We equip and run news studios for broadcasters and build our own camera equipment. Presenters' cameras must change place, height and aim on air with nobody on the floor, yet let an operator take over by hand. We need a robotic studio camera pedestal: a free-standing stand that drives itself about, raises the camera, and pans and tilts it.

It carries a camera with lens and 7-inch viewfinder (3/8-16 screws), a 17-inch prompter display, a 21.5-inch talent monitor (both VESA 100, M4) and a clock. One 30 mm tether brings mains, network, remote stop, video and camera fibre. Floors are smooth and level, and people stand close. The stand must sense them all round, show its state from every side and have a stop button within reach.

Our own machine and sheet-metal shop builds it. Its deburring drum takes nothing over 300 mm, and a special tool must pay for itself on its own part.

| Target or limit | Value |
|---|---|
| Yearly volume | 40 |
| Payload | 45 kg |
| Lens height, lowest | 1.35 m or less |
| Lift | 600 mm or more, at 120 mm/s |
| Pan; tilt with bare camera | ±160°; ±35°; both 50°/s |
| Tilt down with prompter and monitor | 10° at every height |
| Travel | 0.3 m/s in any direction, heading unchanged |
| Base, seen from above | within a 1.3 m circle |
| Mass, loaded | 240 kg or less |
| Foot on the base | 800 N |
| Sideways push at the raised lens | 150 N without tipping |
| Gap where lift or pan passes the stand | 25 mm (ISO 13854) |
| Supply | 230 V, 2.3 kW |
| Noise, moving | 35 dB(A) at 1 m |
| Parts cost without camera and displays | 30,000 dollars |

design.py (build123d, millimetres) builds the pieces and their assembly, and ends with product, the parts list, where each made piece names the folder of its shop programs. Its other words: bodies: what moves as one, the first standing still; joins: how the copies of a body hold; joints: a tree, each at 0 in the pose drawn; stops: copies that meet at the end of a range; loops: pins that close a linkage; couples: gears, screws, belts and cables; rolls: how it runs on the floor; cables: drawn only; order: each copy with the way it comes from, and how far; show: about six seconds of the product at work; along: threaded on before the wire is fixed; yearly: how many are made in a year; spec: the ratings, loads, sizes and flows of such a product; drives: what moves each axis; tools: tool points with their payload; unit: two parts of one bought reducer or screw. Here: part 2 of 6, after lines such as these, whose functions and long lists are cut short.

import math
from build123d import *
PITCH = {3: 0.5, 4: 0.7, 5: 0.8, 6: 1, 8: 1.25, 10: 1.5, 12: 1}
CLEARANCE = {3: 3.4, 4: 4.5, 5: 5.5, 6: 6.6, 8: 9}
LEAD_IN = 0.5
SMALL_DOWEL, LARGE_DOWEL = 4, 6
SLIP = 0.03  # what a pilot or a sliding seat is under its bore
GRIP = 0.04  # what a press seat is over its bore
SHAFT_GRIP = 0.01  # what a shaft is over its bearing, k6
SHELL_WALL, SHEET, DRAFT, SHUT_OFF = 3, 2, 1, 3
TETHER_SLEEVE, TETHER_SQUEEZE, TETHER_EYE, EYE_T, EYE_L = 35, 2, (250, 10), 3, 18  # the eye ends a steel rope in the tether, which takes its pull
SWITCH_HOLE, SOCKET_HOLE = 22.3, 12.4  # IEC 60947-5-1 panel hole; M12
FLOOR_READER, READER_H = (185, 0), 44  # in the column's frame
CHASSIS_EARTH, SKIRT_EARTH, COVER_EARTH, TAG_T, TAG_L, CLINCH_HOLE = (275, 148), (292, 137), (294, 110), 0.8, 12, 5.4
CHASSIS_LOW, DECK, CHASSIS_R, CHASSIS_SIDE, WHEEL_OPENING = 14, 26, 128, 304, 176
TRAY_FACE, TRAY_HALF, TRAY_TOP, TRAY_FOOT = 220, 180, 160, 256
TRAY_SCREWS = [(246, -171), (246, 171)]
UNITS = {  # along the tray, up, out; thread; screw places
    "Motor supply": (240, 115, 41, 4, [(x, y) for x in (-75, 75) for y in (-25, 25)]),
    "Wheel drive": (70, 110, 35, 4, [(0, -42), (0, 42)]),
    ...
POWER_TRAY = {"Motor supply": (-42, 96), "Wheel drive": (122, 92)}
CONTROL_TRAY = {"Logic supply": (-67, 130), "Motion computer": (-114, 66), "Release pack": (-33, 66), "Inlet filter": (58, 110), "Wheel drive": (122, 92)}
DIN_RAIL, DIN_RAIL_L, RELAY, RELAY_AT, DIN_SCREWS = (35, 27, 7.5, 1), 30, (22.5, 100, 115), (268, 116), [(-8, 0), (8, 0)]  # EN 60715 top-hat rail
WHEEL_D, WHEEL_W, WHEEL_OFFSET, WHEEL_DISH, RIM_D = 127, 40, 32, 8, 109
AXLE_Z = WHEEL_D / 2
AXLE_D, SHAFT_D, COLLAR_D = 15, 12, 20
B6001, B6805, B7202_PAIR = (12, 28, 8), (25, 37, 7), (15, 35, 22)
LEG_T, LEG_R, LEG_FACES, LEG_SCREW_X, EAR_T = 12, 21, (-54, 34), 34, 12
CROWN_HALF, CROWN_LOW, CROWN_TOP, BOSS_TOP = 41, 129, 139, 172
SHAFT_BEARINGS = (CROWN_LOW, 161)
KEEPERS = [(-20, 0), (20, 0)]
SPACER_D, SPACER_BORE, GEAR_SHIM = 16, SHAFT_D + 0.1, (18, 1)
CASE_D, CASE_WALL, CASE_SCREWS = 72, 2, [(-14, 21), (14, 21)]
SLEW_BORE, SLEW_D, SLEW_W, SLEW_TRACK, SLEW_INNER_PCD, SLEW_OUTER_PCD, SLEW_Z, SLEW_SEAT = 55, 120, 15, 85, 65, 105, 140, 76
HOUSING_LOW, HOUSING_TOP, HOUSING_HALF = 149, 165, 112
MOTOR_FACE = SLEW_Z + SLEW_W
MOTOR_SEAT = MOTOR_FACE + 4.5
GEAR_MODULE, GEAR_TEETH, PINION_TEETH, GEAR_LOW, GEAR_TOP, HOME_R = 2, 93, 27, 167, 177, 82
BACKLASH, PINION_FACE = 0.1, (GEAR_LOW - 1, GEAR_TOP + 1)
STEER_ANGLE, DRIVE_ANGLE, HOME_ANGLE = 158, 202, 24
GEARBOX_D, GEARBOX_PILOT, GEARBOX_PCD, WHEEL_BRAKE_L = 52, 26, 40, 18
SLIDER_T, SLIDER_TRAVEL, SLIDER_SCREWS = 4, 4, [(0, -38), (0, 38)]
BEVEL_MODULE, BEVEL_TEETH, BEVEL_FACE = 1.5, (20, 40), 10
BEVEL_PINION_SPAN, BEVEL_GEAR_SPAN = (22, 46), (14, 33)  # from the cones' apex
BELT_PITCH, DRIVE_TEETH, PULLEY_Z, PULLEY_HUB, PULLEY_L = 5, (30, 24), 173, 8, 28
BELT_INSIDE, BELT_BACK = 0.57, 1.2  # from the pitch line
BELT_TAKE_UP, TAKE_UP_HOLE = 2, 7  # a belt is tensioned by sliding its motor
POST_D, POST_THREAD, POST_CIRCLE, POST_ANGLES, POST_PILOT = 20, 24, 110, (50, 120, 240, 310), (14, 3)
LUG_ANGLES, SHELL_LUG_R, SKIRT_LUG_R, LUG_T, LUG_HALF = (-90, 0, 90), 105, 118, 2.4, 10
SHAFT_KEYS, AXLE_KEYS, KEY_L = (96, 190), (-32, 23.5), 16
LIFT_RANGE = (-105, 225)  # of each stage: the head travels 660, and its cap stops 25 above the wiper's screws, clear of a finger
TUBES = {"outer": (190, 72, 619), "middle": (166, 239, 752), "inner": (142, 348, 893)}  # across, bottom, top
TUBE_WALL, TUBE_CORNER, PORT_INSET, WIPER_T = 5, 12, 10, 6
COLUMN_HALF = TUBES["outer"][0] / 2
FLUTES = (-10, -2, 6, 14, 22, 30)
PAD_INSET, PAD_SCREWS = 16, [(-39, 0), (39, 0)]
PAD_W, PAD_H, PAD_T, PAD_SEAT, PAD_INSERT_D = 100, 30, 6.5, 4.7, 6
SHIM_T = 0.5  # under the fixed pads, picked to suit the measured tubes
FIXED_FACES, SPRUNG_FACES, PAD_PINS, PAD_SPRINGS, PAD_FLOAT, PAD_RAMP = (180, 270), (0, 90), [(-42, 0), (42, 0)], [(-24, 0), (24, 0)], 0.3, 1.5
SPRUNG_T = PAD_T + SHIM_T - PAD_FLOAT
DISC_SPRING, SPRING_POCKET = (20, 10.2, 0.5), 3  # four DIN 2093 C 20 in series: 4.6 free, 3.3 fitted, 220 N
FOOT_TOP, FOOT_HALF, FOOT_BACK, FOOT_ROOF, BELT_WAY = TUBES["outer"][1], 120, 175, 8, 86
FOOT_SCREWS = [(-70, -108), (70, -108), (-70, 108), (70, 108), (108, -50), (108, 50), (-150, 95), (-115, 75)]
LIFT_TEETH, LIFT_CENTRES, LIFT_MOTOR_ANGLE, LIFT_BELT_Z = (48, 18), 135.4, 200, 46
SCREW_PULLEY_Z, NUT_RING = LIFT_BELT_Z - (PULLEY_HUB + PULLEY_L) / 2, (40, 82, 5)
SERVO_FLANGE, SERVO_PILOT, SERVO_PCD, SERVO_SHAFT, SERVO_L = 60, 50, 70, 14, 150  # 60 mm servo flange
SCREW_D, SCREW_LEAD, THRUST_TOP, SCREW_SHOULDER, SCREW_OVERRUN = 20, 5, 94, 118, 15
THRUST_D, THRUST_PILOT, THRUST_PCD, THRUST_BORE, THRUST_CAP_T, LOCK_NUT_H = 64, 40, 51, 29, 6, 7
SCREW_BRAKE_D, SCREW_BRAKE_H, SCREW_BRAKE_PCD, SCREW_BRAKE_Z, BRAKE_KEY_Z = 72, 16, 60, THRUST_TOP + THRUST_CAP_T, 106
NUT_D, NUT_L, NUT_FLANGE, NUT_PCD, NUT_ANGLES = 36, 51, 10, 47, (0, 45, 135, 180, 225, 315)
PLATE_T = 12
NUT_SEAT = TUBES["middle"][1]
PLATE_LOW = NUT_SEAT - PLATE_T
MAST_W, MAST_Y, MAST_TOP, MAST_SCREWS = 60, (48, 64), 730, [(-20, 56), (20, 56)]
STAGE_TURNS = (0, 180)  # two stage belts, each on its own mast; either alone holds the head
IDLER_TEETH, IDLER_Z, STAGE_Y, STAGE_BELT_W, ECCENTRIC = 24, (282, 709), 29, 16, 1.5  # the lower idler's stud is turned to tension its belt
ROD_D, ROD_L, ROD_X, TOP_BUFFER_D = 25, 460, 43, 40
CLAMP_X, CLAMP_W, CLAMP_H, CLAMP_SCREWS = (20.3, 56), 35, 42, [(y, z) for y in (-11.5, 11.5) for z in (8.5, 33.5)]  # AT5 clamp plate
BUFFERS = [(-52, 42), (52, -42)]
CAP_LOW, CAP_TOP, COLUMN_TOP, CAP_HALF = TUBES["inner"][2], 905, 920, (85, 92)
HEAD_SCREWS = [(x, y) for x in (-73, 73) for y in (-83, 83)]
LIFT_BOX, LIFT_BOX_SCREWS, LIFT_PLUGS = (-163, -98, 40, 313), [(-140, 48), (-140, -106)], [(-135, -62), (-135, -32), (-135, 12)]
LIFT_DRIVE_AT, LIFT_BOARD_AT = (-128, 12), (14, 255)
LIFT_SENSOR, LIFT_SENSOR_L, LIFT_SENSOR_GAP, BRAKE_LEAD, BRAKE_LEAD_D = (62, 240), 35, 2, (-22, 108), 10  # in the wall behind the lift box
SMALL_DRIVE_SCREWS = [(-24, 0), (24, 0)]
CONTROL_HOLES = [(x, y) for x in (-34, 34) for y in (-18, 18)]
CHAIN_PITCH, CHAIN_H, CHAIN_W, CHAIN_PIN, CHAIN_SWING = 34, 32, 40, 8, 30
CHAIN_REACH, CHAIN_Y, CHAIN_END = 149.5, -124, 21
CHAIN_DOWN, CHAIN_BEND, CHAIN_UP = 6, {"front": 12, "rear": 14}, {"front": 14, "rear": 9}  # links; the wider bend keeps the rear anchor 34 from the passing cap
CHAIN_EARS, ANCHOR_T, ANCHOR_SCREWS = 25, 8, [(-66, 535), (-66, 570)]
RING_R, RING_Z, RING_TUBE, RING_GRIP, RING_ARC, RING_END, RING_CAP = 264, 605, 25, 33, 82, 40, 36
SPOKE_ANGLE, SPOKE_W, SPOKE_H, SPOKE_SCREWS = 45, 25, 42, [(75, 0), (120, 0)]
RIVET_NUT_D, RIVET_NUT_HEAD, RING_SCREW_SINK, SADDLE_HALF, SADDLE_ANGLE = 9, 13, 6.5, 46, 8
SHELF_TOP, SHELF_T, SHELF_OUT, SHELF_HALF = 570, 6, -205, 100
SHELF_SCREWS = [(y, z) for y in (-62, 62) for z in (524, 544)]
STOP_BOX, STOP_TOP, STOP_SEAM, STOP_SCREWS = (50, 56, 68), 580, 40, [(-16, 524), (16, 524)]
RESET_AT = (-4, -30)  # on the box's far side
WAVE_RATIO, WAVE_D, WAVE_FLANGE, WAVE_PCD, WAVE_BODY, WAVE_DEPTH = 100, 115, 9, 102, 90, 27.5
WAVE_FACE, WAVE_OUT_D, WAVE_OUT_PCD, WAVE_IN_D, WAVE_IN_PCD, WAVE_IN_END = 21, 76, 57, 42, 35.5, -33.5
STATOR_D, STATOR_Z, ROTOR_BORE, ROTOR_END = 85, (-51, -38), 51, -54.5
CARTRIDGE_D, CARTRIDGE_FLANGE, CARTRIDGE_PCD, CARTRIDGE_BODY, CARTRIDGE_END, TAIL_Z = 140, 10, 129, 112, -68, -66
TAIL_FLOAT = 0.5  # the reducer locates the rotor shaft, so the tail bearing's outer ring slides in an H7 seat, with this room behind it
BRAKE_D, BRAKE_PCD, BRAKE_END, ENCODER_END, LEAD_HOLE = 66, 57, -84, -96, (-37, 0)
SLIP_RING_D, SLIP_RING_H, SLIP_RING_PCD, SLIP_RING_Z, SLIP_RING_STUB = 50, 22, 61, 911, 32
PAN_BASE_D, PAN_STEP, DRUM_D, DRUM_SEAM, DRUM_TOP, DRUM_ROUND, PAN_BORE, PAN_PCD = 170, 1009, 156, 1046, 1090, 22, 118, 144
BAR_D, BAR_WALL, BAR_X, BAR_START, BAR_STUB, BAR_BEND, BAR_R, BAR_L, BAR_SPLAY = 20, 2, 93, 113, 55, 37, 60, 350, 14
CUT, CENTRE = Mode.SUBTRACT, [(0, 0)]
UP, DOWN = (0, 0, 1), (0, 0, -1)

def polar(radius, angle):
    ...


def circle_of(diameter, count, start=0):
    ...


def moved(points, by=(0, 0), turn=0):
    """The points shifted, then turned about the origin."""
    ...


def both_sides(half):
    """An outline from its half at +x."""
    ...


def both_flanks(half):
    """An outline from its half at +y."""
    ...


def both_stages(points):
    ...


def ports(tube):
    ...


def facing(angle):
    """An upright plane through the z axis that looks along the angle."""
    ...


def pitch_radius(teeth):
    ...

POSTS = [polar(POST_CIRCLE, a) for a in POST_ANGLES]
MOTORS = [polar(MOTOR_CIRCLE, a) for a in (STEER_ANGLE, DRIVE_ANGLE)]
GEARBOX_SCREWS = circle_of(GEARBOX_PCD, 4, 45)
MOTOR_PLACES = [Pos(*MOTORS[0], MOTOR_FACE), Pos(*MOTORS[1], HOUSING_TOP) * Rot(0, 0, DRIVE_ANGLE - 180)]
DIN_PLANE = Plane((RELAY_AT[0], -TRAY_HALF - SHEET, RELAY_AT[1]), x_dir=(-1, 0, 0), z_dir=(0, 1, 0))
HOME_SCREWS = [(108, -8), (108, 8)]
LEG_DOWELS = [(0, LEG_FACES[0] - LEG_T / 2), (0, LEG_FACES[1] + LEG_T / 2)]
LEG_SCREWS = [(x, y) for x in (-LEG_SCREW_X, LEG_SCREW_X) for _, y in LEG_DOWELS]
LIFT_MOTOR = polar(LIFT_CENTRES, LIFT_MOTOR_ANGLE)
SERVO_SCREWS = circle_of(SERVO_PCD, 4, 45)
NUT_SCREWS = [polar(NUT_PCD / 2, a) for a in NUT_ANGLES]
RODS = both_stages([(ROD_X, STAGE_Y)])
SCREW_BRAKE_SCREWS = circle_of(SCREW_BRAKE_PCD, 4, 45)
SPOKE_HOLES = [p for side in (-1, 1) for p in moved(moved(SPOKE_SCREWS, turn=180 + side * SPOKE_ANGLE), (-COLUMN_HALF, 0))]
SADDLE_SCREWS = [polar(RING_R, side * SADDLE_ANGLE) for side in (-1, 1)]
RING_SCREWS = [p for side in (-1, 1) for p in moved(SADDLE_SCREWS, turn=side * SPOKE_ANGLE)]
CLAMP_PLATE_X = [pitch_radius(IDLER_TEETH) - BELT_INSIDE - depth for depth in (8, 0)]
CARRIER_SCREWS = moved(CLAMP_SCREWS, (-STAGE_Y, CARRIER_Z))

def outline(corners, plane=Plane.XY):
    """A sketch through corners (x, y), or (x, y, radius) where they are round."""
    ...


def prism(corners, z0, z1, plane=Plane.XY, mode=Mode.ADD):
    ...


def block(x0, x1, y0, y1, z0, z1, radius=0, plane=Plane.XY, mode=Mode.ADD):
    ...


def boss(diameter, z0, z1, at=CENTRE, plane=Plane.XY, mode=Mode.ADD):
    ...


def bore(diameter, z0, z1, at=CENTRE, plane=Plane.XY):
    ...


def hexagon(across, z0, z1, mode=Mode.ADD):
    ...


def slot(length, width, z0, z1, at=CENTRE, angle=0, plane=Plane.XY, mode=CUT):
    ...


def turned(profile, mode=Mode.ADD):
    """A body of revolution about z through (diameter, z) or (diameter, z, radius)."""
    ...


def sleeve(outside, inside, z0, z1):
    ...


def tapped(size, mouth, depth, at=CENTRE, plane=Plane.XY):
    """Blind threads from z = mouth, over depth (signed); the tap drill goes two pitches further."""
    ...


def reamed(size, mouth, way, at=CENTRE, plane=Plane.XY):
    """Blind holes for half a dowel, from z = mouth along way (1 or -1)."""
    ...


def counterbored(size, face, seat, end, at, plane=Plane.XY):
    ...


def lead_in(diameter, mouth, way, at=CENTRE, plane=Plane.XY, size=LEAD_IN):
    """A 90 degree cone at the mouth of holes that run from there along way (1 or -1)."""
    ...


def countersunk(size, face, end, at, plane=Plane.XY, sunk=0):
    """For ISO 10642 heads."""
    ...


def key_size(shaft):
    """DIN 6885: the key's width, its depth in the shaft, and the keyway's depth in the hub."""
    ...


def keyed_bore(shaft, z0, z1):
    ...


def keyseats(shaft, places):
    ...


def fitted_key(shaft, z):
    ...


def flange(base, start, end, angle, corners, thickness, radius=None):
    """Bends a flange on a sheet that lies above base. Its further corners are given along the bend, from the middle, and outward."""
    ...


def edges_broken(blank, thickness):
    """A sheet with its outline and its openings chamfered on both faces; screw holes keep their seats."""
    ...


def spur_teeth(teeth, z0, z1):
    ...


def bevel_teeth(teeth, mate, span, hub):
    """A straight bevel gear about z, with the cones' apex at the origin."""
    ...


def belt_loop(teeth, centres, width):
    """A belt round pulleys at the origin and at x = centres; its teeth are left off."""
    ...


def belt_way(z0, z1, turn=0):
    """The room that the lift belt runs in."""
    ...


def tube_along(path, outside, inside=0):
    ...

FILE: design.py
def make_mains_switch():
    with BuildPart() as switch:
        turned([(0, -30), (19, -30), (19, -14), (22, -14), (22, 0), (27, 0), (27, 2.5, 1), (0, 2.5)])
        prism([(-9, 2), (9, 2), (9, 7, 1), (0, 4), (-9, 3.5)], -7, 7, Plane.XZ)
    return switch.part


def make_push_button():
    with BuildPart() as button:
        turned([(0, -14), (12, -14), (12, 0), (17, 0), (16, 2), (10, 2), (10, 4, 1), (0, 4)])
    return button.part


def make_earth_tag():
    with BuildPart() as tag:
        boss(8, 0, TAG_T)
        block(0, TAG_L, -1.5, 1.5, 0, TAG_T)
        boss(3.9, TAG_L - 5, TAG_L, [(0, 2)], Plane.YZ)
        bore(4.3, 0, TAG_T)
    return tag.part


def tray(layout):
    face, low = Plane.YZ.offset(TRAY_FACE - SHEET), DECK + 2 * SHEET
    with BuildPart() as sheet:
        prism(both_sides([(TRAY_HALF, low), (TRAY_HALF, TRAY_TOP, 5)]), 0, SHEET, face)
        flange(face, (TRAY_HALF, low), (-TRAY_HALF, low), 90, both_sides([(TRAY_HALF, TRAY_FOOT - TRAY_FACE - SHEET, 5)]), SHEET)
        bore(CLEARANCE[4], 0, SHEET, [p for unit, at in layout.items() for p in moved(UNITS[unit][4], at)], face)
        bore(CLEARANCE[5], DECK, DECK + SHEET, TRAY_SCREWS)
    return sheet.part


def make_power_tray():
    return tray(POWER_TRAY)


def make_control_tray():
    """A wing at its end carries the safety relay's rail."""
    x, z = RELAY_AT
    with BuildPart() as sheet:
        add(tray(CONTROL_TRAY))
        flange(Plane.YZ.offset(TRAY_FACE - SHEET), (-TRAY_HALF, z - 30), (-TRAY_HALF, z + 30), 90, both_sides([(30, x + DIN_RAIL_L / 2 - TRAY_FACE - SHEET, 5)]), SHEET)
        bore(CLINCH_HOLE, -SHEET, 0, DIN_SCREWS, DIN_PLANE)
        bore(CLEARANCE[6], DECK, DECK + SHEET, [TETHER_EYE])
    return sheet.part


def make_din_rail():
    brim, crown, height, t = DIN_RAIL
    with BuildPart() as rail:
        prism(both_sides([(crown / 2, 0), (crown / 2, height - t), (brim / 2, height - t), (brim / 2, height), (crown / 2 - t, height), (crown / 2 - t, t)]), -DIN_RAIL_L / 2, DIN_RAIL_L / 2, Plane.YZ)
        bore(5.2, 0, t, DIN_SCREWS)
    return rail.part


def make_safety_relay():
    (width, length, depth), (brim, _, height, t) = RELAY, DIN_RAIL
    back = height - 2.5
    with BuildPart() as relay:
        clip = [(brim / 2, height), (brim / 2, height - t), (brim / 2 - 2, height - t), (brim / 2 - 2, back)]
        prism(both_sides(clip + [(length / 2, back), (length / 2, back + depth - 25), (length / 2 - 14, back + depth - 25), (length / 2 - 14, back + depth, 2)]), -width / 2, width / 2, Plane.YZ)
    return relay.part


def make_floor_reader():
    with BuildPart() as reader:
        add(make_small_drive(READER_H))
        boss(20, -4, 0)  # lens and ring light, over a hole in the chassis
    return reader.part


def make_unit(name):
    """A vented case with a terminal step at each end of its longer side."""
    length, width, height, thread, screws = UNITS[name]
    plane = Plane.XY if length > width else Plane.XY.rotated((0, 0, 90))
    long, short = max(length, width) / 2, min(length, width) / 2
    with BuildPart() as unit:
        block(-long, long, -short, short, 0, height, 2, plane)
        for side in (-1, 1):
            block(side * (long - 12), side * long, 3 - short, short - 3, height - 12, height, plane=plane, mode=CUT)
        slot(1.3 * short, 3, height - 1.5, height, [(x, 0) for x in range(20 - int(long), int(long) - 18, 9)], 90, plane)
        bore(thread, 0, 7, screws)
    return unit.part


# Wheel module

def make_module_post():
    c, pilot, low, high = LEAD_IN, POST_PILOT[0] - 0.1, DECK - POST_PILOT[1], HOUSING_LOW + POST_PILOT[1]
    with BuildPart() as post:
        turned([(0, low), (pilot - 2 * c, low), (pilot, low + c), (pilot, DECK), (POST_D - 2 * c, DECK), (POST_D, DECK + c),
                (POST_D, HOUSING_LOW - c), (POST_D - 2 * c, HOUSING_LOW), (pilot, HOUSING_LOW), (pilot, high - c), (pilot - 2 * c, high), (0, high)])
        tapped(8, low, POST_THREAD)
        tapped(8, high, -POST_THREAD)
    return post.part


def make_module_housing():
    with BuildPart() as housing:
        prism(both_flanks([(122, HOUSING_HALF, 100), (-70, HOUSING_HALF, 20), (-146, 70, 20)]), HOUSING_LOW, HOUSING_TOP)
        bore(SLEW_D + SLIP, HOUSING_LOW, MOTOR_FACE)
        lead_in(SLEW_D + SLIP, HOUSING_LOW, 1)
        bore(SLEW_TRACK + 7, MOTOR_FACE, HOUSING_TOP)
        bore(5, MOTOR_FACE, HOUSING_TOP, circle_of(SLEW_OUTER_PCD, 8))
        bore(GEARBOX_D + 3, HOUSING_LOW, MOTOR_FACE, MOTORS[:1])
        bore(GEARBOX_PILOT, MOTOR_FACE, HOUSING_TOP, MOTORS[:1])
        lead_in(GEARBOX_PILOT, MOTOR_FACE, 1, MOTORS[:1])
        counterbored(5, HOUSING_TOP, MOTOR_SEAT, MOTOR_FACE, moved(GEARBOX_SCREWS, MOTORS[0]))
        slot(GEARBOX_D + 2 + SLIDER_TRAVEL, GEARBOX_D + 2, HOUSING_LOW, HOUSING_TOP, MOTORS[1:], DRIVE_ANGLE)
        bore(6, HOUSING_LOW - HOUSING_TOP, 0, SLIDER_SCREWS, Plane(MOTOR_PLACES[1]))
        bore(POST_PILOT[0], HOUSING_LOW, HOUSING_LOW + POST_PILOT[1] + 0.5, POSTS)
        bore(CLEARANCE[8], HOUSING_LOW, HOUSING_TOP, POSTS)
        bore(4, HOUSING_LOW, HOUSING_TOP, [polar(SHELL_LUG_R, a) for a in LUG_ANGLES] + moved(HOME_SCREWS, turn=HOME_ANGLE))
    return housing.part


def make_motor_slider():
    """It carries the wheel motor, and is locked by two screws beside the belt."""
    with BuildPart() as slider:
        block(-24, 22, -47, 47, 0, SLIDER_T, 12)
        bore(GEARBOX_PILOT + 0.3, 0, SLIDER_T)
        bore(CLEARANCE[5], 0, SLIDER_T, GEARBOX_SCREWS)
        slot(CLEARANCE[6] + SLIDER_TRAVEL, CLEARANCE[6], 0, SLIDER_T, SLIDER_SCREWS)
    return slider.part


def make_slewing_outer_ring():
    track, vee, middle = SLEW_TRACK + 0.5, 4.2, SLEW_W / 2
    with BuildPart() as ring:
        turned([(track, 0), (SLEW_D, 0, 0.7), (SLEW_D, SLEW_W, 0.7), (track, SLEW_W), (track, middle + vee), (track + 2 * vee, middle), (track, middle - vee)])
        counterbored(5, 0, 5.4, SLEW_W, circle_of(SLEW_OUTER_PCD, 8))
    return ring.part


def make_slewing_inner_ring():
    track, vee, middle = SLEW_TRACK, 4.2, SLEW_W / 2
    with BuildPart() as ring:
        turned([(SLEW_BORE, 0, 0.7), (track, 0), (track, middle - vee), (track + 2 * vee, middle), (track, middle + vee), (track, SLEW_W), (SLEW_BORE, SLEW_W, 0.7)])
        bore(5, 0, SLEW_W, circle_of(SLEW_INNER_PCD, 8))
    return ring.part


def make_fork_crown():
    with BuildPart() as crown:
        block(-CROWN_HALF, CROWN_HALF, LEG_FACES[0] - LEG_T, LEG_FACES[1] + LEG_T, CROWN_LOW + 1, CROWN_TOP, 3)
        block(-CROWN_HALF, CROWN_HALF, *LEG_FACES, CROWN_LOW, CROWN_TOP)  # the legs bear against this step
        boss(SLEW_SEAT, CROWN_TOP, SLEW_Z)
        boss(SLEW_BORE - SLIP, SLEW_Z, BOSS_TOP)
        chamfer(crown.edges().group_by(Axis.Z)[-1], LEAD_IN)
        bore(B6001[1], CROWN_LOW, SHAFT_BEARINGS[1] + B6001[2])
        lead_in(B6001[1], CROWN_LOW, 1)
        bore(22, CROWN_LOW, BOSS_TOP)
        counterbored(5, CROWN_LOW, SLEW_Z - 5.5, SLEW_Z, circle_of(SLEW_INNER_PCD, 4, 45))
        bore(6, CROWN_LOW, CROWN_TOP, LEG_SCREWS)
        bore(SMALL_DOWEL, CROWN_LOW, CROWN_TOP, LEG_DOWELS)
        tapped(5, CROWN_LOW, 13, KEEPERS)
    return crown.part


def make_fork_leg():
    top = CROWN_LOW + 1 - AXLE_Z
    with BuildPart() as leg:
        prism(both_sides([(LEG_R, -LEG_R, LEG_R - 1), (LEG_R, top - EAR_T, 6.5), (CROWN_HALF, top - EAR_T), (CROWN_HALF, top)]), 0, LEG_T)
        bore(B6001[1], 0, B6001[2])
        lead_in(B6001[1], 0, 1)
        bore(22, 0, LEG_T)
        bore(CLEARANCE[6], -top, EAR_T - top, [(-LEG_SCREW_X, LEG_T / 2), (LEG_SCREW_X, LEG_T / 2)], Plane.XZ)
        reamed(SMALL_DOWEL, -top, 1, [(0, LEG_T / 2)], Plane.XZ)
        bore(CLEARANCE[4], 0, LEG_T, CASE_SCREWS)
    return leg.part


def make_bearing_inner(size):
    inside, outside, width = size
    with BuildPart() as ring:
        sleeve(inside + 0.32 * (outside - inside), inside, 0, width)
    return ring.part


def make_bearing_outer(size):
    inside, outside, width = size
    seal = inside + 0.32 * (outside - inside) + 1.4
    with BuildPart() as ring:
        turned([(seal, 0), (outside, 0, 0.3), (outside, width, 0.3), (seal, width)])
    return ring.part


def make_axle():
    (left, right), c, hub = LEG_FACES, LEAD_IN, WHEEL_W / 2 - WHEEL_DISH - WHEEL_OFFSET
    low, high, seat, gear, journal = left - B6001[2], right + B6001[2], AXLE_D + GRIP, AXLE_D - SLIP, SHAFT_D + SHAFT_GRIP
    shim = right - GEAR_SHIM[1]
    with BuildPart() as axle:
        turned([(0, low), (journal - 2 * c, low), (journal, low + c), (journal, left), (seat - 2 * c, left), (seat, left + c), (seat, hub), (COLLAR_D, hub),
                (COLLAR_D, BEVEL_GEAR_SPAN[0]), (gear, BEVEL_GEAR_SPAN[0]), (gear, shim - c), (gear - 2 * c, shim), (journal, shim), (journal, high - c), (journal - 2 * c, high), (0, high)])
        keyseats(AXLE_D, AXLE_KEYS)
    return axle.part


def make_drive_shaft():
    low, high, c, seat, journal = AXLE_Z + BEVEL_PINION_SPAN[0], PULLEY_Z + PULLEY_L, LEAD_IN, SHAFT_D - SLIP, SHAFT_D + SHAFT_GRIP
    (lower, upper), width = SHAFT_BEARINGS, B6001[2]
    with BuildPart() as shaft:
        turned([(0, low), (seat - 2 * c, low), (seat, low + c), (seat, lower - 2), (journal, lower), (journal, lower + width), (AXLE_D, lower + width), (AXLE_D, upper),
                (journal, upper), (journal, upper + width), (seat, upper + width + 2), (seat, high - c), (seat - 2 * c, high), (0, high)])
        keyseats(SHAFT_D, SHAFT_KEYS)
    return shaft.part


def make_pinion_spacer():
    """It sets the pinion's mounting distance, and leads its thrust into the bearing."""
    with BuildPart() as spacer:
        sleeve(SPACER_D, SPACER_BORE, AXLE_Z + BEVEL_PINION_SPAN[1], SHAFT_BEARINGS[0])
    return spacer.part


def make_plain_ring(inside, outside, thickness):
    with BuildPart() as ring:
        sleeve(outside, inside, 0, thickness)
    return ring.part


def make_bevel_case():
    """A cup on the fork's leg that runs into the wheel's dish: it keeps grease in and grit out."""
    length = LEG_FACES[1] + WHEEL_OFFSET - WHEEL_W / 2 + WHEEL_DISH - 1
    with BuildPart() as case:
        turned([(32, 0), (CASE_D, 0, 3), (CASE_D, -length), (CASE_D - 2 * CASE_WALL, -length), (CASE_D - 2 * CASE_WALL, -CASE_WALL, 1), (32, -CASE_WALL)])
        block(-18, 18, 20, CASE_D, -length, -10.5, mode=CUT)  # for the pinion
        boss(10, -10, 0, CASE_SCREWS)
        bore(5, -10, 0, CASE_SCREWS)
    return case.part


def make_key(shaft):
    width, depth, _ = key_size(shaft)
    with BuildPart() as key:
        slot(KEY_L, width, shaft / 2 - depth, shaft / 2 - depth + width, CENTRE, 90, Plane.YZ, Mode.ADD)
    return key.part


def make_wheel_hub():
    half, c = WHEEL_W / 2, 1
    with BuildPart() as hub:
        turned([(0, -half), (RIM_D - 2 * c, -half), (RIM_D, c - half), (RIM_D, half - c), (RIM_D - 2 * c, half), (RIM_D - 14, half), (RIM_D - 24, half - WHEEL_DISH), (0, half - WHEEL_DISH)])  # dished for the bevel pinion
        keyed_bore(AXLE_D, -half, half)
        lead_in(AXLE_D, half - WHEEL_DISH, -1)
    return hub.part


def make_tyre():
    half, band = WHEEL_W / 2, RIM_D + 2 * SLIP
    with BuildPart() as tyre:
        turned([(band, -half), (WHEEL_D, -half, 5), (WHEEL_D, half, 5), (band, half)])
    return tyre.part


def make_bevel_pinion():
    with BuildPart() as pinion:
        bevel_teeth(*BEVEL_TEETH, BEVEL_PINION_SPAN, 21)
        keyed_bore(SHAFT_D, 0, BEVEL_PINION_SPAN[1])
        bore(5, 0, 15, [(0, BEVEL_PINION_SPAN[1] - 5)], Plane.XZ)
    return pinion.part


def make_bevel_gear():
    with BuildPart() as gear:
        bevel_teeth(*BEVEL_TEETH[::-1], BEVEL_GEAR_SPAN, 30)
        keyed_bore(AXLE_D, 0, BEVEL_GEAR_SPAN[1])
        bore(5, 0, 16, [(0, BEVEL_GEAR_SPAN[1] - 5)], Plane.XZ)
    return gear.part


def make_steering_gear():
    with BuildPart() as gear:
        spur_teeth(GEAR_TEETH, GEAR_LOW, GEAR_TOP)
        boss(SLEW_SEAT, MOTOR_FACE, GEAR_LOW)
        bore(SLEW_BORE, MOTOR_FACE, GEAR_TOP)
        lead_in(SLEW_BORE, MOTOR_FACE, 1)
        bore(CLEARANCE[5], MOTOR_FACE, GEAR_TOP, circle_of(SLEW_INNER_PCD, 4))
        bore(9, GEAR_LOW, GEAR_TOP, [(HOME_R, 0)])  # the home sensor's mark
    return gear.part


def make_steering_pinion():
    with BuildPart() as pinion:
        spur_teeth(PINION_TEETH, *PINION_FACE)
        boss(26, GEAR_TOP, GEAR_TOP + 15)
        keyed_bore(SHAFT_D, PINION_FACE[0], GEAR_TOP + 15)
        bore(5, 0, 14, [(0, GEAR_TOP + 9)], Plane.XZ)
    return pinion.part


def make_gearmotor_case(brake=0):
    with BuildPart() as case:
        turned([(0, -118 - brake), (42, -118 - brake, 3), (42, -105 - brake), (60, -105 - brake, 2), (60, -65, 1), (GEARBOX_D, -65), (GEARBOX_D, 0), (GEARBOX_PILOT - SLIP, 0), (GEARBOX_PILOT - SLIP, 3, 0.5), (0, 3)])
        bore(SHAFT_D + 0.1, -20, 3)
        bore(5, -10, 0, GEARBOX_SCREWS)
        block(-40, -25, -9, 9, -100, -82, 2)  # socket for power and encoder
    return case.part


def make_gearmotor_shaft():
    with BuildPart() as shaft:
        turned([(0, -19.9), (SHAFT_D, -19.9), (SHAFT_D, 38, 0.5), (0, 38)])
        fitted_key(SHAFT_D, 28)
    return shaft.part


def pulley_rim(teeth, z0, z1):
    tip = pitch_radius(teeth) - BELT_INSIDE
    grooves = [p for k in range(teeth) for p in moved([(tip - 0.07, -1.6), (tip - 2.1, -1.1), (tip - 2.1, 1.1), (tip - 0.07, 1.6), polar(tip, 180 / teeth)], turn=360 * k / teeth)]
    prism(grooves, z0, z1)
    for z in (z0, z1 - 1.5):
        boss(round(2 * tip + 5), z, z + 1.5)


def make_pulley(teeth, shaft, set_screw=True):
    with BuildPart() as pulley:
        pulley_rim(teeth, PULLEY_HUB, PULLEY_L)
        boss(26, 0, PULLEY_HUB)
        keyed_bore(shaft, 0, PULLEY_L)
        if set_screw:
            bore(5, 0, 14, [(0, PULLEY_HUB / 2)], Plane.XZ)
    return pulley.part


def make_belt(teeth, centres, width=15):
    with BuildPart() as belt:
        belt_loop(teeth, centres, width)
    return belt.part


def make_home_sensor():
    with BuildPart() as sensor:
        block(101, 114, -13, 13, HOUSING_TOP, HOUSING_TOP + 4, 2)
        block(98, 104, -4, 4, HOUSING_TOP, GEAR_TOP + 9)
        block(HOME_R - 5, 104, -4, 4, GEAR_TOP + 1, GEAR_TOP + 9)
        bore(CLEARANCE[4], HOUSING_TOP, HOUSING_TOP + 4, HOME_SCREWS)
    return sensor.part


# Column

def make_column_foot():
    roof = FOOT_TOP - FOOT_ROOF
    with BuildPart() as foot:
        block(-FOOT_BACK, FOOT_HALF, -FOOT_HALF, FOOT_HALF, DECK, FOOT_TOP, 15)
        belt_way(DECK, roof)
        bore(THRUST_PILOT, roof, FOOT_TOP)
        lead_in(THRUST_PILOT, FOOT_TOP, -1)
        bore(CLEARANCE[5], roof, FOOT_TOP, circle_of(THRUST_PCD, 4))
        slot(SERVO_PILOT + BELT_TAKE_UP, SERVO_PILOT, roof, FOOT_TOP, [LIFT_MOTOR], LIFT_MOTOR_ANGLE)
        bore(TAKE_UP_HOLE, roof, FOOT_TOP, moved(SERVO_SCREWS, LIFT_MOTOR))
        counterbored(6, DECK, FOOT_TOP - 26, FOOT_TOP, ports("outer"))
        counterbored(8, DECK, FOOT_TOP - 16, FOOT_TOP, RODS)
        counterbored(8, FOOT_TOP, DECK + 19, DECK, FOOT_SCREWS)
        tapped(4, FOOT_TOP, -10, LIFT_BOX_SCREWS + moved(SMALL_DRIVE_SCREWS, LIFT_DRIVE_AT))
        tapped(10, FOOT_TOP, -31, BUFFERS)
    return foot.part


def tube_section(name):
    """The extruded profile, with a screw port in each corner."""
    half = TUBES[name][0] / 2
    inside, corner = half - TUBE_WALL, half - 23
    with BuildSketch() as section:
        RectangleRounded(2 * half, 2 * half, TUBE_CORNER)
        add(outline([p for k in range(4) for p in moved([(inside, corner, 4), (corner, inside, 4)], turn=90 * k)]), mode=CUT)
        with Locations(*ports(name)):
            Circle((6 - PITCH[6]) / 2, mode=CUT)
        if name == "outer":
            with Locations(*[p for k in range(4) for p in moved([(x, -half - 1) for x in FLUTES], turn=90 * k)]):
                Circle(2, mode=CUT)
    return section.sketch


def column_tube(name):
    across, low, high = TUBES[name]
    with BuildPart() as tube:
        extrude(Plane.XY.offset(low) * tube_section(name), high - low, dir=UP)
        bore(6, high - 22, high, ports(name))
        if name != "inner":
            bore(6, low, low + 22, ports(name))
        wall, upper, lower = (across / 2, across / 2 - TUBE_WALL), (0, high - PAD_INSET), (0, low + PAD_INSET)
        for fixed, sprung in zip(FIXED_FACES, SPRUNG_FACES):
            if name != "inner":
                countersunk(5, *wall, moved(PAD_SCREWS, upper), facing(fixed), SHIM_T)
                bore(SMALL_DOWEL, *wall, moved(PAD_PINS, upper), facing(sprung))
            if name != "outer":
                bore(5, *wall, moved(PAD_SCREWS, lower), facing(fixed))
                bore(SMALL_DOWEL, *wall, moved(PAD_PINS, lower), facing(sprung))
    return tube.part


def make_outer_tube():
    wall = (COLUMN_HALF - TUBE_WALL, COLUMN_HALF)
    with BuildPart() as tube:
        add(column_tube("outer"))
        bore(5, *wall, SHELF_SCREWS, facing(180))
        bore(3, *wall, moved(CONTROL_HOLES, LIFT_BOARD_AT), facing(180))
        bore(12, *wall, [LIFT_SENSOR], facing(180))
        bore(BRAKE_LEAD_D, *wall, [BRAKE_LEAD], facing(180))
        for angle in (90, 270):
            bore(5, *wall, ANCHOR_SCREWS, facing(angle))
    return tube.part


def make_middle_tube():
    return column_tube("middle")


def make_inner_tube():
    half = TUBES["inner"][0] / 2
    with BuildPart() as tube:
        add(column_tube("inner"))
        for turn in STAGE_TURNS:
            countersunk(5, half, half - TUBE_WALL, CARRIER_SCREWS, facing(180 + turn))
    return tube.part

def make_upper_pad():
    with BuildPart() as pad:
        block(-PAD_W / 2, PAD_W / 2, -PAD_H / 2, PAD_H / 2, 0, PAD_T, 4)
        bore(PAD_INSERT_D, 0, PAD_T, PAD_SCREWS)
    return pad.part


def make_lower_pad():
    with BuildPart() as pad:
        block(-PAD_W / 2, PAD_W / 2, -PAD_H / 2, PAD_H / 2, 0, PAD_T, 4)
        bore(12.5, PAD_SEAT, PAD_T, PAD_SCREWS)
        countersunk(5, PAD_SEAT, 0, PAD_SCREWS)
    return pad.part


def make_sprung_pad():
    with BuildPart() as pad:
        block(-PAD_W / 2, PAD_W / 2, -PAD_H / 2, PAD_H / 2, 0, SPRUNG_T, 4)
        chamfer(pad.edges().group_by(Axis.Z)[-1], PAD_RAMP)  # the entering tube presses it back
        bore(DISC_SPRING[0] + 0.5, 0, SPRING_POCKET, PAD_SPRINGS)
        bore(SMALL_DOWEL + 0.2, 0, SPRUNG_T, PAD_PINS)
    return pad.part


def make_pad_spring():
    (outer, inner, t), disc = DISC_SPRING, (SPRING_POCKET + PAD_FLOAT + 0.2) / 4
    within = [(outer - 1, 0), (inner, disc - t), (inner, disc + t), (outer - 1, 2 * disc), (inner, 3 * disc - t), (inner, 3 * disc + t), (outer - 1, 4 * disc)]
    without = [(outer, 4 * disc), (outer, 4 * disc - t), (inner + 1, 3 * disc), (outer, 2 * disc + t), (outer, 2 * disc - t), (inner + 1, disc), (outer, t), (outer, 0)]
    with BuildPart() as spring:
        turned(within + without)
    return spring.part


def make_pad_shim():
    with BuildPart() as shim:
        block(-PAD_W / 2, PAD_W / 2, -PAD_H / 2, PAD_H / 2, 0, SHIM_T, 4)
        bore(CLEARANCE[5], 0, SHIM_T, PAD_SCREWS)
    return shim.part


def wiper(name, runner):
    half, opening = TUBES[name][0] / 2, TUBES[runner][0] / 2 + 0.5
    with BuildPart() as collar:
        block(-half, half, -half, half, 0, WIPER_T, TUBE_CORNER)
        block(-opening, opening, -opening, opening, 0, WIPER_T, TUBE_CORNER + 0.5, mode=CUT)
        bore(CLEARANCE[6], 0, WIPER_T, ports(name))
    return collar.part


def make_outer_wiper():
    return wiper("outer", "middle")


def make_middle_wiper():
    return wiper("middle", "inner")


def make_thrust_housing():
    seat, top, pilot, c = THRUST_TOP - B7202_PAIR[2], THRUST_TOP, THRUST_PILOT - SLIP, LEAD_IN
    with BuildPart() as housing:
        turned([(THRUST_BORE, FOOT_TOP - 7), (pilot - 2 * c, FOOT_TOP - 7), (pilot, FOOT_TOP - 7 + c), (pilot, FOOT_TOP), (THRUST_D, FOOT_TOP), (THRUST_D, top),
                (B7202_PAIR[1] + 2 * c, top), (B7202_PAIR[1], top - c), (B7202_PAIR[1], seat), (THRUST_BORE, seat)])
        bore(CLEARANCE[5], FOOT_TOP, top, circle_of(THRUST_PCD, 4))
    return housing.part


def make_thrust_cap():
    with BuildPart() as cap:
        boss(SCREW_BRAKE_D, 0, THRUST_CAP_T)
        bore(4, 0, THRUST_CAP_T, SCREW_BRAKE_SCREWS)
        bore(THRUST_BORE, 0, THRUST_CAP_T)
        bore(5, 0, THRUST_CAP_T, circle_of(THRUST_PCD, 4))
    return cap.part


def make_screw_brake():
    """It holds the screw itself, so the head stays up if the lift belt fails."""
    with BuildPart() as body:
        turned([(26, 0), (SCREW_BRAKE_D, 0), (SCREW_BRAKE_D, SCREW_BRAKE_H), (26, SCREW_BRAKE_H), (26, 5.3), (52, 5.3), (52, 2), (26, 2)])
        counterbored(4, SCREW_BRAKE_H, SCREW_BRAKE_H - 5.5, 0, SCREW_BRAKE_SCREWS)
    return body.part


def make_screw_brake_disc():
    """The lock nut clamps its keyed hub between the bearings and the screw's shoulder."""
    low, high = THRUST_TOP - SCREW_BRAKE_Z, SCREW_SHOULDER - SCREW_BRAKE_Z
    with BuildPart() as disc:
        turned([(0, low), (22, low), (25, low + 2), (25, 2.15), (50, 2.15), (50, 5.15), (25, 5.15), (25, high), (0, high)])
        keyed_bore(B7202_PAIR[0], low, high)
    return disc.part


def make_ball_screw():
    low, end, seat = SCREW_PULLEY_Z + 0.5, NUT_SEAT + NUT_L + LIFT_RANGE[1] + SCREW_OVERRUN, SCREW_PULLEY_Z + PULLEY_L
    with BuildPart() as screw:
        turned([(0, low), (SHAFT_D, low, 0.5), (SHAFT_D, seat), (B7202_PAIR[0], seat), (B7202_PAIR[0], SCREW_SHOULDER), (SCREW_D, SCREW_SHOULDER), (SCREW_D, end, 1), (0, end)])
        keyseats(SHAFT_D, [LIFT_BELT_Z])
        keyseats(B7202_PAIR[0], [BRAKE_KEY_Z])
        bore(5, low, low + 12)
    return screw.part


def make_ball_nut():
    with BuildPart() as nut:
        boss(58, 0, NUT_FLANGE)
        block(-30, 30, -22, 22, 0, NUT_FLANGE, mode=Mode.INTERSECT)
        turned([(0, -5), (NUT_D - SLIP, -5, 0.8), (NUT_D - SLIP, NUT_L, 0.8), (0, NUT_L)])
        bore(SCREW_D + 0.4, -5, NUT_L)
        bore(CLEARANCE[6], 0, NUT_FLANGE, NUT_SCREWS)
    return nut.part


def make_lock_nut():
    with BuildPart() as nut:
        sleeve(25, B7202_PAIR[0], 0, LOCK_NUT_H)
        for k in range(4):
            prism(moved([(11, -2), (13, -2), (13, 2), (11, 2)], turn=90 * k), 0, LOCK_NUT_H, mode=CUT)
    return nut.part


def make_lift_motor_case():
    half = SERVO_FLANGE / 2
    with BuildPart() as case:
        block(-half, half, -half, half, 0, 8, 3)
        prism([p for k in range(4) for p in moved([(half, 11), (11, half)], turn=90 * k)], 8, SERVO_L - 25)
        boss(56, SERVO_L - 25, SERVO_L)
        boss(SERVO_PILOT - SLIP, -3, 0)
        block(-10, 10, half - 2, half + 8, 100, 120, 2)  # socket for power, brake and encoder
        bore(SERVO_SHAFT + 0.1, -3, 20)
        bore(CLEARANCE[5], 0, 8, SERVO_SCREWS)
    return case.part


def make_lift_motor_shaft():
    with BuildPart() as shaft:
        turned([(0, -30), (SERVO_SHAFT, -30, 0.5), (SERVO_SHAFT, 19.9), (0, 19.9)])
        fitted_key(SERVO_SHAFT, -20)
    return shaft.part


def make_motor_nut_ring():
    """Under the foot's roof, so that the motor is slackened and locked from above."""
    with BuildPart() as ring:
        add(make_plain_ring(*NUT_RING))
        bore(5, 0, NUT_RING[2], SERVO_SCREWS)
    return ring.part


def make_lift_sensor():
    with BuildPart() as sensor:
        turned([(0, 0), (12, 0, 0.5), (12, LIFT_SENSOR_L, 1), (0, LIFT_SENSOR_L)])
    return sensor.part


def make_small_drive(height):
    with BuildPart() as drive:
        block(-29, 29, -19, 19, 0, 4, 3)
        block(-19, 19, -19, 19, 4, height)
        slot(26, 2, height - 2, height, [(x, 0) for x in (-15, -11, 11, 15)], 90)
        bore(CLEARANCE[4], 0, 4, SMALL_DRIVE_SCREWS)
    return drive.part


def make_nut_plate():
    half = TUBES["middle"][0] / 2
    with BuildPart() as plate:
        block(-half, half, -half, half, 0, PLATE_T, TUBE_CORNER)
        bore(NUT_D, 0, PLATE_T)
        lead_in(NUT_D, PLATE_T, -1)
        bore(6, 0, PLATE_T, NUT_SCREWS)
        bore(CLEARANCE[6], 0, PLATE_T, ports("middle"))
        bore(CLEARANCE[8], 0, PLATE_T, both_stages(MAST_SCREWS))
        bore(ROD_D + 4, 0, PLATE_T, RODS)
    return plate.part


def make_mast():
    low = TUBES["middle"][1]
    with BuildPart() as mast:
        block(-MAST_W / 2, MAST_W / 2, *MAST_Y, low, MAST_TOP)
        tapped(8, low, 21, MAST_SCREWS)
        countersunk(8, -MAST_Y[1], -MAST_Y[0], [(ECCENTRIC, IDLER_Z[0])], Plane.XZ)
        bore(10, -MAST_Y[0], -MAST_Y[1], [(0, IDLER_Z[1])], Plane.XZ)
    return mast.part


def make_idler_stud(eccentric=False):
    reach = MAST_Y[0] - STAGE_Y
    with BuildPart() as stud:
        turned([(0, -reach), (20, -reach), (20, -10.1), (12, -10.1), (12, 7.1), (18, 7.1), (18, 10), (0, 10)])
        hexagon(6, 5, 10, CUT)
        if eccentric:
            bore(8, -reach, 12 - reach, [(ECCENTRIC, 0)])
        else:
            boss(10, -reach - 15, -reach)
    return stud.part


def make_idler_pulley():
    with BuildPart() as pulley:
        pulley_rim(IDLER_TEETH, -10, 10)
        bore(12.06, -10, 10)
        bore(18.5, 7, 10)
    return pulley.part


def make_tie_rod():
    with BuildPart() as rod:
        boss(ROD_D, 0, ROD_L)
        tapped(8, 0, 21)
        tapped(8, ROD_L, -21)
    return rod.part


def clamp_block(back):
    """What a clamp plate draws the stage belt against."""
    block(CLAMP_X[0], back, -CLAMP_W / 2, CLAMP_W / 2, 0, CLAMP_H, 1)
    tapped(5, CLAMP_X[0], 12, CLAMP_SCREWS, Plane.YZ)


def make_belt_clamp():
    with BuildPart() as clamp:
        clamp_block(CLAMP_X[1])
        bore(CLEARANCE[8], 0, CLAMP_H, [(ROD_X, 0)])
    return clamp.part


def make_belt_carrier():
    wall = TUBES["inner"][0] / 2 - TUBE_WALL
    with BuildPart() as carrier:
        clamp_block(wall)
        tapped(5, wall, -13, CLAMP_SCREWS, Plane.YZ)
    return carrier.part


def make_clamp_plate():
    """Its eight teeth are left off, like the belt's."""
    with BuildPart() as plate:
        block(*CLAMP_PLATE_X, -CLAMP_W / 2, CLAMP_W / 2, 0, CLAMP_H)
        bore(CLEARANCE[5], *CLAMP_PLATE_X, CLAMP_SCREWS, Plane.YZ)
    return plate.part


def make_buffer():
    height = PLATE_LOW + LIFT_RANGE[0] - FOOT_TOP
    with BuildPart() as buffer:
        turned([(0, -28), (10, -28), (10, 0), (50, 0), (50, height, 3), (0, height)])
    return buffer.part


def make_top_buffer():
    """On a tie rod, under its belt clamp: the nut plate ends its rise against it."""
    with BuildPart() as buffer:
        sleeve(TOP_BUFFER_D, ROD_D, NUT_SEAT + LIFT_RANGE[1] - FOOT_TOP, ROD_L)
    return buffer.part


def column_cap_blank():
    (x, y), reach = CAP_HALF, CHAIN_REACH
    half = [(-x, -y, 10), (x - 25, -y, 10), (reach - 40, CHAIN_Y - 25, 20), (reach + 36, CHAIN_Y - 25, 20), (reach + 36, CHAIN_Y + 25, 20), (reach - 25, CHAIN_Y + 25, 10), (x, 30 - y, 10)]
    with BuildPart() as cap:
        prism(half + moved(half, turn=180), CAP_LOW, CAP_TOP)
        countersunk(6, CAP_TOP, CAP_LOW, ports("inner"))
        bore(8, CAP_LOW, CAP_TOP, HEAD_SCREWS)
        for turn in (0, 180):
            bore(26, CAP_LOW, CAP_TOP, moved([(reach, CHAIN_Y)], turn=turn))
            bore(5, CAP_LOW, CAP_TOP, moved([(-CHAIN_EARS, 0), (CHAIN_EARS, 0)], (reach, CHAIN_Y), turn))
    return cap.part


def make_column_cap():
    return edges_broken(column_cap_blank(), CAP_TOP - CAP_LOW)


def make_head_plate():
    x, y = CAP_HALF
    with BuildPart() as plate:
        block(-x, x, -y, y, CAP_TOP, COLUMN_TOP, 10)
        boss(PAN_BORE - 0.1, COLUMN_TOP, COLUMN_TOP + 2)
        bore(PAN_BORE - 10, SLIP_RING_Z, COLUMN_TOP + 2)
        bore(4, CAP_TOP, SLIP_RING_Z, circle_of(SLIP_RING_PCD, 3))
        bore(CLEARANCE[8], CAP_TOP, COLUMN_TOP, HEAD_SCREWS)
        counterbored(8, CAP_TOP, CAP_TOP + 9, COLUMN_TOP, circle_of(PAN_PCD, 4))
    return plate.part


def make_lift_box():
    back, front, rear, top = LIFT_BOX
    w = SHELL_WALL
    with BuildPart() as box:
        prism([(-COLUMN_HALF - 0.5, front), (-COLUMN_HALF - 0.5, rear), (back, rear, 8), (back, front, 8)], FOOT_TOP, top)
        for x, y in LIFT_BOX_SCREWS:
            block(x - 10, x + 10, y - 10, y + 10, FOOT_TOP, FOOT_TOP + 4, 1.5)
        prism([(-COLUMN_HALF, front + w), (-COLUMN_HALF, rear - w), (back + w, rear - w, 5), (back + w, front + w, 5)], FOOT_TOP, top - w, mode=CUT)
        bore(CLEARANCE[5], FOOT_TOP, FOOT_TOP + 4, LIFT_BOX_SCREWS)
        bore(SOCKET_HOLE, top - w, top, LIFT_PLUGS)
        slot(70, 4, back, back + w, [((front + rear) / 2, z) for z in range(95, 150, 10)], 0, Plane.YZ)  # vents
    return box.part


def chain_top(run):
    """The height of the chain's first pin, at its fixed end."""
    return CAP_LOW - CHAIN_END - (CHAIN_UP[run] - CHAIN_DOWN) * CHAIN_PITCH


def chain_x(run):
    """Where the chain's fixed leg hangs."""
    return CHAIN_REACH - CHAIN_PITCH / math.sin(math.pi / 2 / CHAIN_BEND[run])


def chain_anchor(run):
    top, leg = chain_top(run) + CHAIN_END + 9, chain_x(run)
    (x, low), (_, high) = ANCHOR_SCREWS
    head = [(leg - 35, top + 10, 5), (leg - 35, top - 12, 5)]
    if run == "front":
        corners = [(x + 14, top + 10, 5), *head, (x - 16, top - 40, 10), (x - 16, low - 12, 5)]
    else:  # cranked away from the column below the outer tube's top, for the finger gap of ISO 13854
        corners = [(x + 14, high + 14, 5), (leg + 35, high + 30, 15), (leg + 35, top + 10, 5), *head, (leg - 10, top - 50, 10), (leg - 10, high, 15), (x - 40, low - 12, 10)]
    with BuildPart() as anchor:
        prism([(x + 14, low - 12, 5), *corners], 0, ANCHOR_T)
        countersunk(5, ANCHOR_T, 0, ANCHOR_SCREWS)
        bore(5, 0, ANCHOR_T, [(leg - CHAIN_EARS, top), (leg + CHAIN_EARS, top)])
    return anchor.part


def make_front_anchor():
    return chain_anchor("front")


def make_rear_anchor():
    return chain_anchor("rear")


def chain_fork(end):
    """Outer cheeks round a pin at the origin, as far as x = end."""
    r, w = CHAIN_H / 2, CHAIN_W / 2
    for side in (-1, 1):
        prism(both_flanks([(-r, r, r - 0.5), (end, r)]), side * (w - 3), side * w)
    bore(CHAIN_PIN + 0.2, -w, w)


def chain_tongue(start, pin):
    """Inner cheeks from x = start, with their pins at x = pin."""
    w = CHAIN_W / 2
    for side in (-1, 1):
        prism(both_flanks([(start, 12), (pin + 12, 12, 11.5)]), side * (w - 6), side * (w - 3.2))
        boss(CHAIN_PIN, side * (w - 6), side * (w - 0.5), [(pin, 0)])


def chain_body(x0, x1, half_width):
    r, w = CHAIN_H / 2, CHAIN_W / 2
    block(x0, x1, -r, r, -half_width, half_width)
    block(x0, x1, 3 - r, r - 3, 6 - w, w - 6, mode=CUT)


def make_chain_link():
    r, w = CHAIN_H / 2, CHAIN_W / 2
    with BuildPart() as link:
        chain_fork(CHAIN_PITCH / 2 + 0.5)
        chain_tongue(CHAIN_PITCH / 2, CHAIN_PITCH)
        chain_body(13, CHAIN_PITCH / 2 + 0.5, w)
        chain_body(13, CHAIN_PITCH - 5, w - 3.2)
        for side in (-1, 1):
            block(5, 13, side * (r - 3), side * r, -w, w)
    return link.part


def make_chain_fixed_end():
    w, ear = CHAIN_W / 2, -CHAIN_END - 9
    with BuildPart() as end:
        block(ear - 8, ear + 8, -CHAIN_EARS - 7, CHAIN_EARS + 7, -w - 1, 3 - w, 3)
        chain_body(ear - 8, -17, w)
        chain_body(-17, -5, w - 3.2)
        chain_tongue(-17, 0)
        bore(CLEARANCE[5], -w - 1, 3 - w, [(ear, -CHAIN_EARS), (ear, CHAIN_EARS)])
    return end.part


def make_chain_moving_end():
    w = CHAIN_W / 2
    with BuildPart() as end:
        block(-CHAIN_EARS - 7, CHAIN_EARS + 7, -w, w, CHAIN_END - 4, CHAIN_END, 6, Plane.YZ)
        chain_body(13, CHAIN_END, w)
        chain_fork(CHAIN_END)
        bore(CLEARANCE[5], CHAIN_END - 4, CHAIN_END, [(-CHAIN_EARS, 0), (CHAIN_EARS, 0)], Plane.YZ)
    return end.part


def make_ring_shelf():
    t, top = SHELF_T, Plane.XY.offset(SHELF_TOP - SHELF_T)
    near, far, tab = -COLUMN_HALF - 2 * t, SHELF_OUT + 2 * t, STOP_BOX[1] / 2
    with BuildPart() as shelf:
        prism(both_flanks([(near, 80), (near - 25, 80), (far + 28, SHELF_HALF, 8), (far + 3, SHELF_HALF, 8), (far + 3, tab, 2), (far, tab)]), 0, t, top)
        flange(top, (near, 80), (near, -80), -90, both_sides([(80, 50, 5)]), t)
        flange(top, (far, -tab), (far, tab), -90, both_sides([(tab, 50, 5)]), t)
        bore(CLEARANCE[6] + 0.4, 0, t, SPOKE_HOLES, top)
        bore(CLEARANCE[5] + 0.3, -COLUMN_HALF - t, -COLUMN_HALF, SHELF_SCREWS, Plane.YZ)
        bore(14, -COLUMN_HALF - t, -COLUMN_HALF, STOP_SCREWS, Plane.YZ)  # for the driver
        bore(CLEARANCE[4], SHELF_OUT, SHELF_OUT + t, STOP_SCREWS, Plane.YZ)
    return shelf.part


def make_ring_spoke():
    seat, wall, end = RING_Z - RING_GRIP / 2, RING_R - RING_GRIP / 2 - 5, RING_R + 10
    root, top = SPOKE_SCREWS[0][0] - 14, SHELF_TOP + SPOKE_H
    with BuildPart() as spoke:
        prism([(root, SHELF_TOP), (end, SHELF_TOP, 3), (end, seat), (wall, seat, 9), (wall, top, 2), (165, top, 10), (140, seat + 4, 10), (root, seat + 4, 4)], -SPOKE_W / 2, SPOKE_W / 2, Plane.XZ)
        prism([(wall + 9, SHELF_TOP), (end, SHELF_TOP, 3), (end, seat), (wall + 9, seat)], -SADDLE_HALF, SADDLE_HALF, Plane.XZ)  # a saddle under the ring
        tapped(6, SHELF_TOP, 14, SPOKE_SCREWS)
        counterbored(6, SHELF_TOP, SHELF_TOP + RING_SCREW_SINK, seat, SADDLE_SCREWS)
    return spoke.part


def ring_path(tail=RING_END):
    a, b = moved([(RING_R, 0), (RING_R, tail)], turn=RING_ARC)
    return Wire([Edge.make_line((b[0], -b[1]), (a[0], -a[1])), Edge.make_three_point_arc((a[0], -a[1]), (RING_R, 0), a), Edge.make_line(a, b)])


def make_steering_ring():
    with BuildPart() as ring:
        tube_along(ring_path(), RING_TUBE, RING_TUBE - 2 * BAR_WALL)
        bore(RIVET_NUT_D, -RING_TUBE, 0, RING_SCREWS)
    return ring.part


def make_ring_grip():
    with BuildPart() as grip:
        tube_along(ring_path(RING_END - RING_CAP - 1), RING_GRIP, RING_TUBE)
        bore(RIVET_NUT_HEAD + 1, -RING_GRIP, 0, RING_SCREWS)
    return grip.part


def make_rivet_nut():
    head = (RING_GRIP - RING_TUBE) / 2
    with BuildPart() as nut:
        turned([(6, 0), (RIVET_NUT_HEAD, 0), (RIVET_NUT_HEAD, -head), (RIVET_NUT_D, -head), (RIVET_NUT_D, -18), (6, -18)])
    return nut.part


def make_ring_plug():
    inside, outside = RING_TUBE + 0.1, RING_GRIP - 1
    grooves = [p for z in (-26, -16, -6) for p in ((outside, z - 1), (outside - 1.6, z), (outside, z + 1))]
    with BuildPart() as plug:
        turned([(0, 0), (inside, 0), (inside, -RING_CAP), (outside, -RING_CAP), *grooves, (outside, 9, 9), (0, 9)])
    return plug.part


def make_stop_box():
    depth, width, height = STOP_BOX
    w = SHELL_WALL
    with BuildPart() as box:
        block(-depth / 2, depth / 2, -width / 2, width / 2, -height, 0, 5)
        block(-depth / 2 - 5, depth / 2, -width / 2 - 3, width / 2 + 3, -w, 0, 6)
        block(w - depth / 2, depth / 2 - w, w - width / 2, width / 2 - w, -height, -w, 2, mode=CUT)
        boss(11, depth / 2 - 10, depth / 2 - 1, moved(STOP_SCREWS, (0, -STOP_TOP)), Plane.YZ)
        bore(5, depth / 2 - 10, depth / 2, moved(STOP_SCREWS, (0, -STOP_TOP)), Plane.YZ)
        bore(SWITCH_HOLE, -w, 0)
        bore(SOCKET_HOLE, -width / 2, w - width / 2, [RESET_AT], Plane.XZ)
        with BuildSketch(Plane.XY.offset(-STOP_SEAM)) as seam:
            Rectangle(depth + 2, width + 2)
            RectangleRounded(depth - 1.6, width - 1.6, 4.2, mode=CUT)
        extrude(seam.sketch, 1.2, dir=DOWN, mode=CUT)
    return box.part


def make_stop_body():
    with BuildPart() as body:
        turned([(0, -20), (22, -20), (22, 0), (29.5, 0), (29.5, 9, 1), (16.2, 9), (16.2, -5), (0, -5)])
        block(-7, 7, -7.5, 7.5, -47, -20)  # two normally closed contacts
    return body.part


def make_stop_head():
    with BuildPart() as head:
        turned([(0, 0), (16.1, 0), (16.1, 14), (34, 14), (34, 29, 9), (0, 29)])
    return head.part


def make_stop_nut():
    with BuildPart() as nut:
        sleeve(29, 22, 0, 6)
    return nut.part


# Joint cartridge, the same for pan and tilt

def make_reducer_housing():
    with BuildPart() as case:
        turned([(35.9, -WAVE_DEPTH), (WAVE_BODY, -WAVE_DEPTH, 0.8), (WAVE_BODY, 0), (WAVE_D, 0), (WAVE_D, WAVE_FLANGE), (WAVE_BODY, WAVE_FLANGE), (WAVE_BODY, WAVE_FACE - 1, 0.8), (WAVE_OUT_D + 0.9, WAVE_FACE - 1), (WAVE_OUT_D + 0.9, 2), (35.9, 2)])
        bore(CLEARANCE[4], 0, WAVE_FLANGE, circle_of(WAVE_PCD, 12))
    return case.part


def make_reducer_output():
    with BuildPart() as output:
        turned([(35.9, 2.3), (WAVE_OUT_D, 2.3), (WAVE_OUT_D, WAVE_FACE, 0.3), (35.9, WAVE_FACE)])
        bore(4, WAVE_FACE - 6, WAVE_FACE, circle_of(WAVE_OUT_PCD, 12))
    return output.part


def make_reducer_input():
    with BuildPart() as shaft:
        turned([(29, WAVE_IN_END), (WAVE_IN_D, WAVE_IN_END, 0.5), (WAVE_IN_D, -WAVE_DEPTH - 0.4), (35, -WAVE_DEPTH - 0.4), (35, WAVE_FACE + 1), (29, WAVE_FACE + 1)])
        bore(3, WAVE_IN_END, WAVE_IN_END + 4.5, circle_of(WAVE_IN_PCD, 6))
    return shaft.part


def make_drive_housing():
    c, pilot, seat, stator, room, floor = LEAD_IN, CARTRIDGE_D - 2 * SLIP, WAVE_BODY + SLIP, STATOR_D + 0.05, STATOR_D - 3, TAIL_Z + B6805[2]
    with BuildPart() as housing:
        turned([(seat + 2 * c, 0), (pilot, 0), (pilot, c - CARTRIDGE_FLANGE), (pilot - 2 * c, -CARTRIDGE_FLANGE), (CARTRIDGE_BODY, -CARTRIDGE_FLANGE), (CARTRIDGE_BODY, CARTRIDGE_END + 1), (CARTRIDGE_BODY - 2, CARTRIDGE_END),
                (33, CARTRIDGE_END), (33, TAIL_Z - TAIL_FLOAT), (B6805[1], TAIL_Z - TAIL_FLOAT), (B6805[1], floor - c), (B6805[1] + 2 * c, floor), (room, floor), (room, STATOR_Z[0]),
                (stator, STATOR_Z[0]), (stator, -30), (stator + 2, -29), (seat, -29), (seat, -c)])
        tapped(4, 0, -13, circle_of(WAVE_PCD, 12))
        bore(CLEARANCE[5], -CARTRIDGE_FLANGE, 0, circle_of(CARTRIDGE_PCD, 6))
        bore(4, CARTRIDGE_END, floor, circle_of(BRAKE_PCD, 3))
        bore(7, CARTRIDGE_END, floor, [LEAD_HOLE])
    return housing.part


def make_stator():
    low, high = STATOR_Z
    with BuildPart() as stator:
        turned([(63, low), (64, low), (64, low - 5.5, 2), (80, low - 5.5, 2), (80, low), (STATOR_D, low, 0.5), (STATOR_D, high), (80, high), (80, high + 5.5, 2), (64, high + 5.5, 2), (64, high), (63, high)])
        for angle in range(10, 360, 20):  # 18 coils
            for span in ((low - 6, low - 1.5), (high + 1.5, high + 6)):
                block(-0.5, 0.5, *span, 31, 41, plane=facing(angle), mode=CUT)
    return stator.part


def make_rotor():
    with BuildPart() as rotor:
        turned([(ROTOR_BORE, STATOR_Z[0]), (61.8, STATOR_Z[0]), (61.8, STATOR_Z[1]), (ROTOR_BORE, STATOR_Z[1], 0.5)])
        for angle in range(0, 360, 18):  # 20 magnets
            block(-0.25, 0.25, *STATOR_Z, 28, 32, plane=facing(angle), mode=CUT)
    return rotor.part
